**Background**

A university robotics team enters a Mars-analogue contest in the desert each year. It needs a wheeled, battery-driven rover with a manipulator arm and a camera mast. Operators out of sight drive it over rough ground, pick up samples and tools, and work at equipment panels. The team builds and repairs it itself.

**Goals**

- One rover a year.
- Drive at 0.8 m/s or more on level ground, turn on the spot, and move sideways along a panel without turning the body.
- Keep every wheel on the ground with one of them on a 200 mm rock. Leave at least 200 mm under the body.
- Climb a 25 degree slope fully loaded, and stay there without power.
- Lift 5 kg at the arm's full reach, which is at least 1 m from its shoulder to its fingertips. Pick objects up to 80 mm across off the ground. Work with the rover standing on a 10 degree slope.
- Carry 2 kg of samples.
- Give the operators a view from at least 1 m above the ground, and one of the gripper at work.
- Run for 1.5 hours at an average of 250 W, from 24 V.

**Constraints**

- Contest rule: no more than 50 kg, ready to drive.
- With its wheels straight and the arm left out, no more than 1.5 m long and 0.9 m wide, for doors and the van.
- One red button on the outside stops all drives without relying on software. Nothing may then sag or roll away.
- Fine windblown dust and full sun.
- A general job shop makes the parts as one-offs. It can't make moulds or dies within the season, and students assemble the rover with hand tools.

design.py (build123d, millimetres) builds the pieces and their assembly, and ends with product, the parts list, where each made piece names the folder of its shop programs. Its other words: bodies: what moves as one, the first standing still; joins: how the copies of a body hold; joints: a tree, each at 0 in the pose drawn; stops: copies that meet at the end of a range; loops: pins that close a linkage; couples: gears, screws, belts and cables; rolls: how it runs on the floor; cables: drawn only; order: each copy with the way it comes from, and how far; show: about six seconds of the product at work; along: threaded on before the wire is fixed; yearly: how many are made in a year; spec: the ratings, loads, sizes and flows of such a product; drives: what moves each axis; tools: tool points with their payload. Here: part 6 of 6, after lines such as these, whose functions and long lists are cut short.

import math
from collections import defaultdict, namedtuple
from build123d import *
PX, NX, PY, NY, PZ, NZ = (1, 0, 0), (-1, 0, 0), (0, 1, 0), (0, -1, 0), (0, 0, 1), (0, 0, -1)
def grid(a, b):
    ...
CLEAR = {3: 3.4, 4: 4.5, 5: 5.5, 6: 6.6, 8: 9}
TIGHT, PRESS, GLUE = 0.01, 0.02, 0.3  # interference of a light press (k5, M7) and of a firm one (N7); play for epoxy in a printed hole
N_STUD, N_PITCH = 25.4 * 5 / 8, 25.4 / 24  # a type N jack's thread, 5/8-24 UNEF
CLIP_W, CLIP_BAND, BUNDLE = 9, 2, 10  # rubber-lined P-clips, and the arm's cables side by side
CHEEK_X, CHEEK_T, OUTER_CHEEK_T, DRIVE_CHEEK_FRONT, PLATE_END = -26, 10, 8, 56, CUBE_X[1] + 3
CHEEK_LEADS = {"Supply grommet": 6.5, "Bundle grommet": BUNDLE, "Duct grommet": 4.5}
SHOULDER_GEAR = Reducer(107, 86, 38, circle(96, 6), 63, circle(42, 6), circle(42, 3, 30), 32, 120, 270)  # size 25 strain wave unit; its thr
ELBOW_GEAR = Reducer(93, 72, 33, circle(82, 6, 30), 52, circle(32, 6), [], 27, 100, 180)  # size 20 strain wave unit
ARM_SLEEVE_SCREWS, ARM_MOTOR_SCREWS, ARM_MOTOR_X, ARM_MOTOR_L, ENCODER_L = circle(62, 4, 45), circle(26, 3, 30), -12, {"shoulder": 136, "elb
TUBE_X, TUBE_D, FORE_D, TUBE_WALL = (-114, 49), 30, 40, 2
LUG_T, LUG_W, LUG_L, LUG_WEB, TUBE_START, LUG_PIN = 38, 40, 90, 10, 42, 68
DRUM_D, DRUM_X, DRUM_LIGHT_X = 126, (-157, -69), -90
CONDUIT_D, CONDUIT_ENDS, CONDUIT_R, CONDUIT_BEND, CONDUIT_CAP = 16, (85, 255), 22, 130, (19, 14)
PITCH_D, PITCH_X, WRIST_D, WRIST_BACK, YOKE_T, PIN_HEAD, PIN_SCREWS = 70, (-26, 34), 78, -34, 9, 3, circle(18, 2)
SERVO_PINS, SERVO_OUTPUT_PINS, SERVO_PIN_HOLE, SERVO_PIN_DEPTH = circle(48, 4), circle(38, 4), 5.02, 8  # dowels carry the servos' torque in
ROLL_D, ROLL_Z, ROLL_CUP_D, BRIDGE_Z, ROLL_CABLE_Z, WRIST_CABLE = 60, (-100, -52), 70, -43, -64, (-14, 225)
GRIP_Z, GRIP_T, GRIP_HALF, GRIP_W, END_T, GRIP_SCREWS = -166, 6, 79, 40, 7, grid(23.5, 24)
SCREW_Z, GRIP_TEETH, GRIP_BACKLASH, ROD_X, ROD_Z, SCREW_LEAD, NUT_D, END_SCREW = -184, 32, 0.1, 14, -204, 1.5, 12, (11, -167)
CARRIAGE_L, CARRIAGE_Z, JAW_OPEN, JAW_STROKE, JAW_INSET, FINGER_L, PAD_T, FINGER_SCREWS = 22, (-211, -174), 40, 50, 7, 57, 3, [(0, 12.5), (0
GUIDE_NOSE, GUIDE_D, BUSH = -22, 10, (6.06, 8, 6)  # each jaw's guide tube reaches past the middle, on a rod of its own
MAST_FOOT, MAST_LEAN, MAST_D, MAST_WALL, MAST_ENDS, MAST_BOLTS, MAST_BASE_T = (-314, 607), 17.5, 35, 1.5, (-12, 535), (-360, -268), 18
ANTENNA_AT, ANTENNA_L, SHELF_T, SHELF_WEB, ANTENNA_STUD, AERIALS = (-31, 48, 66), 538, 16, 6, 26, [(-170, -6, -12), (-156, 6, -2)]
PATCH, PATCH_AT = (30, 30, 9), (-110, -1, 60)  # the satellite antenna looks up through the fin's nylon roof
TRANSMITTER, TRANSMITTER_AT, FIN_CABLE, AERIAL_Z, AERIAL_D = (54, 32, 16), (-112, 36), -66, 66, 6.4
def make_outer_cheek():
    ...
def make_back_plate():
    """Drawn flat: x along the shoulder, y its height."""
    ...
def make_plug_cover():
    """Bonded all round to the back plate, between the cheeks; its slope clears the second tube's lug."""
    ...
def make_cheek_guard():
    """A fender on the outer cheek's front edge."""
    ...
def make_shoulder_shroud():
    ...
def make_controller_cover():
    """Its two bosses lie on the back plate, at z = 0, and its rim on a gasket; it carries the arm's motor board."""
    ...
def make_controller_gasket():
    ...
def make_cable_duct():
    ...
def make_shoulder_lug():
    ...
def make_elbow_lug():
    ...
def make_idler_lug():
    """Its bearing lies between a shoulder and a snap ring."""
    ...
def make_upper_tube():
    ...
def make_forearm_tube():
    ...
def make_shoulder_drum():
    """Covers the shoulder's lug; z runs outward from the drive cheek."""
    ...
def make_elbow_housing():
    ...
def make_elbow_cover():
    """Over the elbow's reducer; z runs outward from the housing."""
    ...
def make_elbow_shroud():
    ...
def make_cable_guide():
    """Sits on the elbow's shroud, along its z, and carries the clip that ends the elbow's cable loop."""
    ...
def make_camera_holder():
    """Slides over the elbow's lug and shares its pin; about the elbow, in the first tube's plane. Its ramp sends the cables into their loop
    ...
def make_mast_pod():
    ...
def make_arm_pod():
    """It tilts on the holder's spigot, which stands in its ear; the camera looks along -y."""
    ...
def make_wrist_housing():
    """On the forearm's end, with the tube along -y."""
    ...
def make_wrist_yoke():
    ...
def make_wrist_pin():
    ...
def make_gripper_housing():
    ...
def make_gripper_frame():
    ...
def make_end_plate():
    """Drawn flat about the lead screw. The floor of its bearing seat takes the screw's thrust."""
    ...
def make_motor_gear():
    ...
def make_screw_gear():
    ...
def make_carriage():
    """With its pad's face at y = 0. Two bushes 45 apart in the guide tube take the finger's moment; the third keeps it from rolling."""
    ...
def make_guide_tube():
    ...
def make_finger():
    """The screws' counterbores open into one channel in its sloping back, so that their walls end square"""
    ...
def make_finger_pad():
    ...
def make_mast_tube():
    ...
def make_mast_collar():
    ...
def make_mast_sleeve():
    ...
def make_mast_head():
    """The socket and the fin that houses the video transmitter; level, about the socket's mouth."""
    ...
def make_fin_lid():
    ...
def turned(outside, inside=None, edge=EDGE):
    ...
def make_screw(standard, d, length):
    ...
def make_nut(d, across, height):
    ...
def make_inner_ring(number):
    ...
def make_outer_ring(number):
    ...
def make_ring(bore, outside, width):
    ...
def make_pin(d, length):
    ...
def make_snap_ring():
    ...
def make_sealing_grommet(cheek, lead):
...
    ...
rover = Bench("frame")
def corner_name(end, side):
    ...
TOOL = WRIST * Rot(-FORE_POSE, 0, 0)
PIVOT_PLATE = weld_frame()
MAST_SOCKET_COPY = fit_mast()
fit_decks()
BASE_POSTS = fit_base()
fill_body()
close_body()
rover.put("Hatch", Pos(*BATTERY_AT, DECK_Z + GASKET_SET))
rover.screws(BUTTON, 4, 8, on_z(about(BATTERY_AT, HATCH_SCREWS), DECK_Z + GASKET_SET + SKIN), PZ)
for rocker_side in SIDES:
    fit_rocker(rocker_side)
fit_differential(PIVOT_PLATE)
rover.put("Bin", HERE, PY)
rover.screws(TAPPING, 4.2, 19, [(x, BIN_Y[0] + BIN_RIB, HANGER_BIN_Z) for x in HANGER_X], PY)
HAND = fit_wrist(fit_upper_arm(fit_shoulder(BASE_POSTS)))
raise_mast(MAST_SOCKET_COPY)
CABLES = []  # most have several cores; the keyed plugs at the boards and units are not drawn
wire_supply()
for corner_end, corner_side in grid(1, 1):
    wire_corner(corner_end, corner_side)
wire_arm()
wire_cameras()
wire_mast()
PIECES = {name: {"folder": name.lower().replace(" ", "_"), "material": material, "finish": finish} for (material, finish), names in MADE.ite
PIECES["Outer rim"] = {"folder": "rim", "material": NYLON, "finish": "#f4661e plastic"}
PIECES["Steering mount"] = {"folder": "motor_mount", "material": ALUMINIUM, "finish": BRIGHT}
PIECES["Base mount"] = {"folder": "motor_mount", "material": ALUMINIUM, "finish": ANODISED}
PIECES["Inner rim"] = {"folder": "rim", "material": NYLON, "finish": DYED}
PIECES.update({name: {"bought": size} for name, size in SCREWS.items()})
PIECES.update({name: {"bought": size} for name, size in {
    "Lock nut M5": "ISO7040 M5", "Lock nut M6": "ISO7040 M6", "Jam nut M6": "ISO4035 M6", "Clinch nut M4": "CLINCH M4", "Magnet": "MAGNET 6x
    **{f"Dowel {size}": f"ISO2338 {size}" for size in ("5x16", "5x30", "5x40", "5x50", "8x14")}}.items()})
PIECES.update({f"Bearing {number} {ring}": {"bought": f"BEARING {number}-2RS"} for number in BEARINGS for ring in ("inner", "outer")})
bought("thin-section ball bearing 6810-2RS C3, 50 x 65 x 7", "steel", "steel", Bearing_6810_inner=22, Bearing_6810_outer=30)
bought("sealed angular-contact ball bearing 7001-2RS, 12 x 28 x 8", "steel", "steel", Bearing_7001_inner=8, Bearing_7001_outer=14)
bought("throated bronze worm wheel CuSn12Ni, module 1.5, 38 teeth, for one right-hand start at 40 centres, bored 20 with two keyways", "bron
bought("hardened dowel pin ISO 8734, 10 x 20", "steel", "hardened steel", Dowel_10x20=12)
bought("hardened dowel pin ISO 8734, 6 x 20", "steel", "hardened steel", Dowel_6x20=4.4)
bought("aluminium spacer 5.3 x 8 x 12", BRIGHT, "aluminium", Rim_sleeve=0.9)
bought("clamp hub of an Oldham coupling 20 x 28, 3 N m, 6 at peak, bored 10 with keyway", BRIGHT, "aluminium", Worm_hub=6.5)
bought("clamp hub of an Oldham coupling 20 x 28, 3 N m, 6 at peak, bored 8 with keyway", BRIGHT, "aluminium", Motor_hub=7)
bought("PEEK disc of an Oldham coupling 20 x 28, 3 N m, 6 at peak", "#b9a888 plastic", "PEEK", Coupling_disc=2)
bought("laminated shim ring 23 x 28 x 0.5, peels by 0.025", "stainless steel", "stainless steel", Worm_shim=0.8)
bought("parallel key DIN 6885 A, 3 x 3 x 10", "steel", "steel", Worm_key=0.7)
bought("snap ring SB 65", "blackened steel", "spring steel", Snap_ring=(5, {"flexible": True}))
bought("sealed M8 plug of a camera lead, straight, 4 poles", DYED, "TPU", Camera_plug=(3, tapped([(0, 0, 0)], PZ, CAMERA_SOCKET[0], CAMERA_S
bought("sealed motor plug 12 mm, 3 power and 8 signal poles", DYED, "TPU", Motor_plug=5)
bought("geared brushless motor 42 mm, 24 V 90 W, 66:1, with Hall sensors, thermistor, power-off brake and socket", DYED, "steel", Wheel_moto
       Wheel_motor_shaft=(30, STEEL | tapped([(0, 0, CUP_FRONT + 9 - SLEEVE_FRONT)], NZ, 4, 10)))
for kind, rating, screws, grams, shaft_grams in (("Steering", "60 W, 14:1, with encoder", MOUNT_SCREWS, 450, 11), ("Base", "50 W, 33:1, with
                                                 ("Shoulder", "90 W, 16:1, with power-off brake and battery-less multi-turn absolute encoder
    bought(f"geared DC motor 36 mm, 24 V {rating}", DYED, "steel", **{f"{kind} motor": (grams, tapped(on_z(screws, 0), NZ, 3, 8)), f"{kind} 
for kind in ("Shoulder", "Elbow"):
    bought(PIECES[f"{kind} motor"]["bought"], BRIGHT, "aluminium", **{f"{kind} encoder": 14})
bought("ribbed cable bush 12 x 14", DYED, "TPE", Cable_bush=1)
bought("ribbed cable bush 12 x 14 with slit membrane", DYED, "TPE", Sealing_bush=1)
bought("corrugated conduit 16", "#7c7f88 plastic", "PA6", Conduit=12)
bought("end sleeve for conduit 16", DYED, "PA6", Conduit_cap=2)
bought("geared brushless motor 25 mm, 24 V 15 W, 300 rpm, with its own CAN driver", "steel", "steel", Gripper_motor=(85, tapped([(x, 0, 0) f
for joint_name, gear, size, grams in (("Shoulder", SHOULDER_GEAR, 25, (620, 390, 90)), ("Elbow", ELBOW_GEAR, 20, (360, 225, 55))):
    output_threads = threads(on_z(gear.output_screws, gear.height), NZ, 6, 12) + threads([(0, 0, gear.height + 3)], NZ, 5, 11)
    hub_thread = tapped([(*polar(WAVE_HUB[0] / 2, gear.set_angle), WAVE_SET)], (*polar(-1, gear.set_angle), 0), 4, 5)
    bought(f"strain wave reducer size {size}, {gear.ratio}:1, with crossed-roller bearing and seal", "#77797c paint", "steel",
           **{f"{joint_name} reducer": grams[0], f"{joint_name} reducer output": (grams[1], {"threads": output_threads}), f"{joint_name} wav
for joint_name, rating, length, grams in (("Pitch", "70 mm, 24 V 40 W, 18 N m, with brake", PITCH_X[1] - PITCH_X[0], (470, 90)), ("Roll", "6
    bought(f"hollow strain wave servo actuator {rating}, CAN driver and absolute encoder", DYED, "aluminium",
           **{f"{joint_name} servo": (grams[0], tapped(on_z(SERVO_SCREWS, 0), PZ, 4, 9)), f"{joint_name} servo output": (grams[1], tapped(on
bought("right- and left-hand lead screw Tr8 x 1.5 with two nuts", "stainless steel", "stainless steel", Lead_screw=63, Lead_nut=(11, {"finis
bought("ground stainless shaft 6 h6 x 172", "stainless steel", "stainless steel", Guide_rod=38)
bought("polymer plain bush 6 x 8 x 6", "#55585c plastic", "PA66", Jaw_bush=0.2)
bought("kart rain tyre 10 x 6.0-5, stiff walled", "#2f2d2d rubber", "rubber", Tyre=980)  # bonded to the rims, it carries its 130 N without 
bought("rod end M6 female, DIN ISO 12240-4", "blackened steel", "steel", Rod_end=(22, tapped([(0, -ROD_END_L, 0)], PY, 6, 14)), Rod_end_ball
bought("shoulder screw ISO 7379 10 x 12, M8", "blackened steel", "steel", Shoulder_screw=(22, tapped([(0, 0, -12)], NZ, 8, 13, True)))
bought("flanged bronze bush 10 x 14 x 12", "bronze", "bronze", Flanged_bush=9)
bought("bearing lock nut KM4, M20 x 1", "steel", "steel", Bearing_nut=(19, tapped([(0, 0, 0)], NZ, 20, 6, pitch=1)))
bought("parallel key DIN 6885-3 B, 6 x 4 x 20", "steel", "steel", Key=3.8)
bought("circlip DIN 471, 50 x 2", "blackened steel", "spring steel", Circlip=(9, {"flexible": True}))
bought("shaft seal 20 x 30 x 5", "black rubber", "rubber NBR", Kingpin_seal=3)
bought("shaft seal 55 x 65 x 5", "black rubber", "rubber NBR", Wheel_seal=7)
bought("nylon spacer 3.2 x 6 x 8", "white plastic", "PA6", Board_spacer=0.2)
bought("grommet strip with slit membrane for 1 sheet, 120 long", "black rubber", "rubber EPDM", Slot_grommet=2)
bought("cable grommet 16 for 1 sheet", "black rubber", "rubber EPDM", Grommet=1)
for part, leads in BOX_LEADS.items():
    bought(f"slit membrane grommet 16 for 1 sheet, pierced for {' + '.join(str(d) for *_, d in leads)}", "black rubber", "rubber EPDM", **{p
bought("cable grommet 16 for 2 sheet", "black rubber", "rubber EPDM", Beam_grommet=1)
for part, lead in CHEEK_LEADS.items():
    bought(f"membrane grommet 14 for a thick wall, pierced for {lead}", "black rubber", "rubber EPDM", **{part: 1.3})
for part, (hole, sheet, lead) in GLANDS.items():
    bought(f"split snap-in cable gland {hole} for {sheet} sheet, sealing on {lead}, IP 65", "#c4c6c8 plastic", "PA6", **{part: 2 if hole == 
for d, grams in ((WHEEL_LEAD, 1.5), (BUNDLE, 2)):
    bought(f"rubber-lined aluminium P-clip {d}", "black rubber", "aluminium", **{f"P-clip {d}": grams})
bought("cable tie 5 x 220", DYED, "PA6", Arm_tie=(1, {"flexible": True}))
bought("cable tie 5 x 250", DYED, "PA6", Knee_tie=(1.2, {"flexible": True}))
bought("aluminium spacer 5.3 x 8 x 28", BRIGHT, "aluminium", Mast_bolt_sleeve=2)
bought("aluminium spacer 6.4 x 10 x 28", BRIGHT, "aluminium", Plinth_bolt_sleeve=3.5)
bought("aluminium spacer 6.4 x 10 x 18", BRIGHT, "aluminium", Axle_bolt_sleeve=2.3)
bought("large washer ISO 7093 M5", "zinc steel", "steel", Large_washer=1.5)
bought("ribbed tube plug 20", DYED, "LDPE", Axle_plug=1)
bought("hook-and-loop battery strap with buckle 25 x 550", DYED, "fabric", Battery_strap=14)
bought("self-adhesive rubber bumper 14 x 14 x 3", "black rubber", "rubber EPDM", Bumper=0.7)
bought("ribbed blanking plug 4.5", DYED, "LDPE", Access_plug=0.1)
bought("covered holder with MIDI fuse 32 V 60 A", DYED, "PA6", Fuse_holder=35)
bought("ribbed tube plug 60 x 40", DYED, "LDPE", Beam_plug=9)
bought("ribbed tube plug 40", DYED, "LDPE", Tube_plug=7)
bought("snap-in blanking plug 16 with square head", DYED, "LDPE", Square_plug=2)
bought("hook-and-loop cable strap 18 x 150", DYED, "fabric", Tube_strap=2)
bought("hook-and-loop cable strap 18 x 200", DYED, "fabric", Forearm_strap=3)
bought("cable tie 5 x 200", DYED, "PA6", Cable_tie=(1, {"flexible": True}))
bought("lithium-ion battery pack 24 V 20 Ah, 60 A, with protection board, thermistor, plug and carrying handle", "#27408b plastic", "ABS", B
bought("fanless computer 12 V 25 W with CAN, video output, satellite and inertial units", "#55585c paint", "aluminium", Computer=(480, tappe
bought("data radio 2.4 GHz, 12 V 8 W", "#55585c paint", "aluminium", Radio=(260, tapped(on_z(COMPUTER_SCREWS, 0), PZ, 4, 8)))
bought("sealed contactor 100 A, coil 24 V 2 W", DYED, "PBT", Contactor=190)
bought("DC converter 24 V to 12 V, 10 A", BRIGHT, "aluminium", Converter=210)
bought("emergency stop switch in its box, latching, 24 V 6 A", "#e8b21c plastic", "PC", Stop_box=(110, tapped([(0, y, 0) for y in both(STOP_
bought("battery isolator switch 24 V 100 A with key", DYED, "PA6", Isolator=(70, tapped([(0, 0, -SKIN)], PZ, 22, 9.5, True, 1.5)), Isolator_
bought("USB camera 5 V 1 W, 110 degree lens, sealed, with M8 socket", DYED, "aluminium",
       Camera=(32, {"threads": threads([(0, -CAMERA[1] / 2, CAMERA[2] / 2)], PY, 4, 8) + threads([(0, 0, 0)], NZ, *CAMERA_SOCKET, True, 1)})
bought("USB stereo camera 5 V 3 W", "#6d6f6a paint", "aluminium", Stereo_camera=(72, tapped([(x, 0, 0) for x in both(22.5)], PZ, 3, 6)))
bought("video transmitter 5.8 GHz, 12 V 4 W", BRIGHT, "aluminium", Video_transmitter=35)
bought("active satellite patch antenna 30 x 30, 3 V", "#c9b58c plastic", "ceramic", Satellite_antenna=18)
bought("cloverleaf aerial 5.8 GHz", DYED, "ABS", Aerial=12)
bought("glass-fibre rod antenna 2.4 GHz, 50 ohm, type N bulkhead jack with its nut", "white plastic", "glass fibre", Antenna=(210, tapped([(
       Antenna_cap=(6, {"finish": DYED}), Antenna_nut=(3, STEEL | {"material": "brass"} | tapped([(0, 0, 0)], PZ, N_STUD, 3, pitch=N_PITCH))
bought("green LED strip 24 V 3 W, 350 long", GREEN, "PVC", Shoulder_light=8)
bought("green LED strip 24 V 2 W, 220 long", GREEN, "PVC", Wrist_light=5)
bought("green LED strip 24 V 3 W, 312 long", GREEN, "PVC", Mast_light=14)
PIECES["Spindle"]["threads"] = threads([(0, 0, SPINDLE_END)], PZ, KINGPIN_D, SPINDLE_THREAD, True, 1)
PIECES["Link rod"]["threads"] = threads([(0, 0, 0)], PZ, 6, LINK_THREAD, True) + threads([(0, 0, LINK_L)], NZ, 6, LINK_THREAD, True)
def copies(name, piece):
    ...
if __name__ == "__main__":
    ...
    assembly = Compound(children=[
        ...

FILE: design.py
        *copies("Idler lug", make_idler_lug()),  # Idler lug
        *copies("Snap ring", make_snap_ring()),  # Snap ring
        *copies("Outer cheek", make_outer_cheek()),  # Outer cheek
        *copies("Cheek guard", make_cheek_guard()),  # Cheek guard
        *copies("Shoulder reducer", make_reducer_case(SHOULDER_GEAR)),  # Shoulder reducer
        *copies("Shoulder reducer output", make_reducer_output(SHOULDER_GEAR)),  # Shoulder reducer output
        *copies("Shoulder wave generator", make_wave_generator(SHOULDER_GEAR)),  # Shoulder wave generator
        *copies("Shoulder lug", make_shoulder_lug()),  # Shoulder lug
        *copies("Dowel 6x20", make_pin(6, 2 * LUG_WEB)),  # Dowel 6x20
        *copies("Back plate", make_back_plate()),  # Back plate
        *copies("Plug cover", make_plug_cover()),  # Plug cover
        *copies("Controller gasket", make_controller_gasket()),  # Controller gasket
        *copies("Supply grommet", make_sealing_grommet(CHEEK_T, CHEEK_LEADS["Supply grommet"])),  # Supply grommet
        *copies("Bundle grommet", make_sealing_grommet(CHEEK_T, CHEEK_LEADS["Bundle grommet"])),  # Bundle grommet
        *copies("Duct grommet", make_sealing_grommet(OUTER_CHEEK_T, CHEEK_LEADS["Duct grommet"])),  # Duct grommet
        *copies("Controller cover", make_controller_cover()),  # Controller cover
        *copies("Shoulder shroud", make_shoulder_shroud()),  # Shoulder shroud
        *copies("P-clip 10", make_p_clip(BUNDLE)),  # P-clip 10
        *copies("Cable duct", make_cable_duct()),  # Cable duct
        *copies("Shoulder drum", make_shoulder_drum()),  # Shoulder drum
        *copies("Shoulder light", make_light_ring(DRUM_D, 310)),  # Shoulder light
        *copies("Upper tube", make_upper_tube()),  # Upper tube
        *copies("Elbow housing", make_elbow_housing()),  # Elbow housing
        *copies("Elbow motor", make_arm_motor(ARM_MOTOR_L["elbow"])),  # Elbow motor
        *copies("Elbow motor shaft", drive_shaft(8, 22, key=2)),  # Elbow motor shaft
        *copies("Elbow encoder", make_motor_encoder()),  # Elbow encoder
        *copies("Elbow shroud", make_elbow_shroud()),  # Elbow shroud
        *copies("Cable guide", make_cable_guide()),  # Cable guide
        *copies("Elbow reducer", make_reducer_case(ELBOW_GEAR)),  # Elbow reducer
        *copies("Elbow reducer output", make_reducer_output(ELBOW_GEAR)),  # Elbow reducer output
        *copies("Elbow wave generator", make_wave_generator(ELBOW_GEAR)),  # Elbow wave generator
        *copies("Access plug", turned((-5, CLEAR[4] + PRESS, 0, 7, 1), edge=0.3)),  # Access plug
        *copies("Elbow cover", make_elbow_cover()),  # Elbow cover
        *copies("Elbow lug", make_elbow_lug()),  # Elbow lug
        *copies("Camera holder", make_camera_holder()),  # Camera holder
        *copies("Dowel 5x50", make_pin(5, 50)),  # Dowel 5x50
        *copies("Arm pod", make_arm_pod()),  # Arm pod
        *copies("Tube strap", make_strap(TUBE_D, 12)),  # Tube strap
        *copies("Forearm tube", make_forearm_tube()),  # Forearm tube
        *copies("Tube plug", turned((-10, FORE_D - 2 * TUBE_WALL + 0.1, 0, FORE_D, 5), (-10, FORE_D - 8, 2, 0, 5), 0.8)),  # Tube plug
        *copies("Conduit", make_conduit()),  # Conduit
        *copies("Conduit cap", turned((0, *CONDUIT_CAP), (0, CONDUIT_D - 4, CONDUIT_CAP[1]), 1)),  # Conduit cap
        *copies("Forearm strap", make_strap(FORE_D, CONDUIT_D)),  # Forearm strap
        *copies("Wrist housing", make_wrist_housing()),  # Wrist housing
        *copies("Bearing 688 inner", make_inner_ring("688")),  # Bearing 688 inner
        *copies("Bearing 688 outer", make_outer_ring("688")),  # Bearing 688 outer
        *copies("Pitch servo", make_servo_case(PITCH_D, PITCH_X[1] - PITCH_X[0])),  # Pitch servo
        *copies("Pitch servo output", make_servo_output(PITCH_X[1] - PITCH_X[0])),  # Pitch servo output
        *copies("Dowel 5x16", make_pin(5, 2 * SERVO_PIN_DEPTH)),  # Dowel 5x16
        *copies("Wrist yoke", make_wrist_yoke()),  # Wrist yoke
        *copies("Roll servo", make_servo_case(ROLL_D, ROLL_Z[1] - ROLL_Z[0])),  # Roll servo
        *copies("Roll servo output", make_servo_output(ROLL_Z[1] - ROLL_Z[0])),  # Roll servo output
        *copies("Wrist light", make_light_ring(ROLL_CUP_D, 350)),  # Wrist light
        *copies("Wrist pin", make_wrist_pin()),  # Wrist pin
        *copies("Gripper housing", make_gripper_housing()),  # Gripper housing
        *copies("Gripper frame", make_gripper_frame()),  # Gripper frame
        *copies("Gripper motor", make_gripper_motor()),  # Gripper motor
        *copies("Gripper motor shaft", drive_shaft(4, 16, flat=0.5)),  # Gripper motor shaft
        *copies("Motor gear", make_motor_gear()),  # Motor gear
        *copies("Lead screw", make_lead_screw()),  # Lead screw
        *copies("Screw gear", make_screw_gear()),  # Screw gear
        *copies("Carriage", make_carriage()),  # Carriage
        *copies("Lead nut", make_ring(8, NUT_D, CARRIAGE_L - 2)),  # Lead nut
        *copies("Guide tube", make_guide_tube()),  # Guide tube
        *copies("Jaw bush", make_ring(*BUSH)),  # Jaw bush
        *copies("Finger", make_finger()),  # Finger
        *copies("Finger pad", make_finger_pad()),  # Finger pad
        *copies("Guide rod", make_pin(6, 2 * (GRIP_HALF + END_T))),  # Guide rod
        *copies("End plate", make_end_plate()),  # End plate
        *copies("Bearing 625 inner", make_inner_ring("625")),  # Bearing 625 inner
        *copies("Bearing 625 outer", make_outer_ring("625")),  # Bearing 625 outer
        *copies("Mast tube", make_mast_tube()),  # Mast tube
        *copies("Mast collar", make_mast_collar()),  # Mast collar
        *copies("Mast sleeve", make_mast_sleeve()),  # Mast sleeve
        *copies("Mast light", make_light_strip()),  # Mast light
        *copies("Cable tie", make_ring(MAST_D + 8, MAST_D + 11, 5)),  # Cable tie
        *copies("Mast head", make_mast_head()),  # Mast head
        *copies("Mast pod", make_mast_pod()),  # Mast pod
        *copies("Aerial", turned((0, AERIAL_D, 22, 4, 92, 27, 102), edge=0.8)),  # Aerial
        *copies("Fin lid", make_fin_lid()),  # Fin lid
        *copies("Video transmitter", case(TRANSMITTER)),  # Video transmitter
        *copies("Satellite antenna", case(PATCH)),  # Satellite antenna
        *copies("Antenna", turned((-ANTENNA_STUD, N_STUD, 0, 25, ANTENNA_L - 4))),  # Antenna
        *copies("Antenna cap", turned((ANTENNA_L - 22, 28, ANTENNA_L), (ANTENNA_L - 22, 25.1, ANTENNA_L - 4, 0, ANTENNA_L), 0.6)),  # Antenna cap
        *copies("Antenna nut", make_nut(N_STUD, 19, 3)),  # Antenna nut
        *copies("Button screw M3x6", make_screw(BUTTON, 3, 6)),  # Button screw M3x6
        *copies("Button screw M4x10", make_screw(BUTTON, 4, 10)),  # Button screw M4x10
        *copies("Button screw M4x8", make_screw(BUTTON, 4, 8)),  # Button screw M4x8
        *copies("Button screw M5x16", make_screw(BUTTON, 5, 16)),  # Button screw M5x16
        *copies("Button screw M6x35", make_screw(BUTTON, 6, 35)),  # Button screw M6x35
        *copies("Cap screw M3x10", make_screw(CAP, 3, 10)),  # Cap screw M3x10
        *copies("Cap screw M3x16", make_screw(CAP, 3, 16)),  # Cap screw M3x16
        *copies("Cap screw M3x20", make_screw(CAP, 3, 20)),  # Cap screw M3x20
        *copies("Cap screw M4x10", make_screw(CAP, 4, 10)),  # Cap screw M4x10
        *copies("Cap screw M4x12", make_screw(CAP, 4, 12)),  # Cap screw M4x12
        *copies("Cap screw M4x14", make_screw(CAP, 4, 14)),  # Cap screw M4x14
        *copies("Cap screw M4x16", make_screw(CAP, 4, 16)),  # Cap screw M4x16
        *copies("Cap screw M4x6", make_screw(CAP, 4, 6)),  # Cap screw M4x6
        *copies("Cap screw M5x16", make_screw(CAP, 5, 16)),  # Cap screw M5x16
        *copies("Cap screw M5x20", make_screw(CAP, 5, 20)),  # Cap screw M5x20
        *copies("Cap screw M5x25", make_screw(CAP, 5, 25)),  # Cap screw M5x25
        *copies("Cap screw M5x30", make_screw(CAP, 5, 30)),  # Cap screw M5x30
        *copies("Cap screw M5x60", make_screw(CAP, 5, 60)),  # Cap screw M5x60
        *copies("Cap screw M6x12", make_screw(CAP, 6, 12)),  # Cap screw M6x12
        *copies("Cap screw M6x20", make_screw(CAP, 6, 20)),  # Cap screw M6x20
        *copies("Cap screw M6x30", make_screw(CAP, 6, 30)),  # Cap screw M6x30
        *copies("Cap screw M6x50", make_screw(CAP, 6, 50)),  # Cap screw M6x50
        *copies("Countersunk screw M5x14", make_screw(SUNK, 5, 14)),  # Countersunk screw M5x14
        *copies("Countersunk screw M5x16", make_screw(SUNK, 5, 16)),  # Countersunk screw M5x16
        *copies("Set screw M3x4", make_screw(SET, 3, 4)),  # Set screw M3x4
        *copies("Set screw M3x6", make_screw(SET, 3, 6)),  # Set screw M3x6
        *copies("Set screw M4x5", make_screw(SET, 4, 5)),  # Set screw M4x5
        *copies("Set screw M5x10", make_screw(SET, 5, 10)),  # Set screw M5x10
        *copies("Set screw M6x8", make_screw(SET, 6, 8)),  # Set screw M6x8
        *copies("Tapping screw 2.9x13", make_screw(TAPPING, 2.9, 13)),  # Tapping screw 2.9x13
        *copies("Tapping screw 2.9x16", make_screw(TAPPING, 2.9, 16)),  # Tapping screw 2.9x16
        *copies("Tapping screw 2.9x9.5", make_screw(TAPPING, 2.9, 9.5)),  # Tapping screw 2.9x9.5
        *copies("Tapping screw 4.2x13", make_screw(TAPPING, 4.2, 13)),  # Tapping screw 4.2x13
        *copies("Tapping screw 4.2x16", make_screw(TAPPING, 4.2, 16)),  # Tapping screw 4.2x16
        *copies("Tapping screw 4.2x19", make_screw(TAPPING, 4.2, 19)),  # Tapping screw 4.2x19
        *copies("Tapping screw 4.2x9.5", make_screw(TAPPING, 4.2, 9.5)),  # Tapping screw 4.2x9.5
    ])

STEERING = [f"{corner_name(end, side)} steering" for end, side in grid(1, 1)]
product = {
    "name": "Four-wheel steered competition rover with a five-axis arm",
    "yearly": 1,
    "pieces": PIECES,
    "bodies": dict(BODIES),
    "joins": JOINS,
    "joints": JOINTS,
    "stops": STOPS,
    "loops": LOOPS,
    "couples": COUPLES,
    "drives": DRIVES,
    "tools": [{"on": HAND, "at": spot(TOOL, (0, 0, CARRIAGE_Z[0] - FINGER_L + 24)), "payload_kg": 5}],
    "rolls": {"along": list(PY), "wheels": WHEELS},
    # Rails: 24 V (29.4 charged) from the battery through the 60 A fuse and the isolator to the power board's M5 terminals. Its drive rail, 60 A,
    #   passes the contactor; six outlets with 15 A fuses (one more is spare) carry it to the motor boards. A diode across the contactor returns
    #   the motors' braking current to the battery. The stop button (3 A fuse) feeds the run line: the contactor's coil and, by a third core
    #   beside CAN, all six brakes (6 W each), so that a stop cuts the drives and closes the brakes without any software.
    #   12 V, 10 A from the converter (7.5 A fuse) feeds computer, radio and video transmitter. 5 V from the computer's USB feeds six cameras.
    #   The white lead takes the computer's video to the transmitter; a coax links the computer to the satellite antenna in the fin, and feeds it.
    # Each corner's motor board (front: in the rack; rear: in the hood): three half bridges, Hall and thermistor inputs and the brake output, by the
    #   6 mm cable, for the wheel (11 A peak); two and the encoder input, by the 5 mm cable, for the steering (6 A); I2C, by the 3 mm cable, for the
    #   kingpin's encoder. The thermistor turns the wheel's current down as its hub nears 70 C.
    # The rack's middle board: two half bridges and the first SSI port for the base motor and its encoder (5 mm cable), two for the mast's lights.
    # The arm's board, fed through the spindle: two half bridges and a brake socket each for shoulder (8 A) and elbow (6 A), by the 4.5 mm cables.
    #   The shoulder's short cable also has screened pairs from its encoder to the first SSI port; the elbow's encoder has a screened 3 mm lead of
    #   its own to the second. The chain plug (24 V, 5 A fuse, CAN) feeds the shoulder's light and the grey cable to the pitch servo; roll servo,
    #   wrist light and gripper motor are chained from that.
    # Base, shoulder and elbow have multi-turn absolute encoders, which count on without power. Each SSI port is a 6-pole plug (5 V, ground,
    #   clock pair, data pair) on an RS-422 transceiver.
    #   The base ends on its stop pins; the other driven ranges are the controller's.
    "cables": CABLES,
    "order": rover.steps,
    "show": [{"move": {"roll": 400, "base": -90, "shoulder": 20, "wrist pitch": -20}, "seconds": 1.4},
             {"move": {"shoulder": -34, "elbow": 20, "wrist pitch": 14, "wrist roll": 90, "near jaw": JAW_STROKE - JAW_OPEN}, "seconds": 1.1},
             {"move": {"near jaw": -25}, "seconds": 0.4},
             {"move": {"shoulder": 45, "elbow": -30, "wrist pitch": -15, "wrist roll": 0}, "seconds": 1},
             {"move": {"base": -14, "shoulder": 53, "elbow": -62.5, "wrist pitch": 9.5}, "seconds": 1.1},
             {"move": {"near jaw": 0}, "seconds": 0.4},
             {"move": {"shoulder": 60, "elbow": -30, "wrist pitch": 20, **dict.fromkeys(STEERING, 90)}, "seconds": 1.1}],
    "spec": {"grams": 49000, "volts": 24, "watts": 250, "run_hours": 1.5},
}
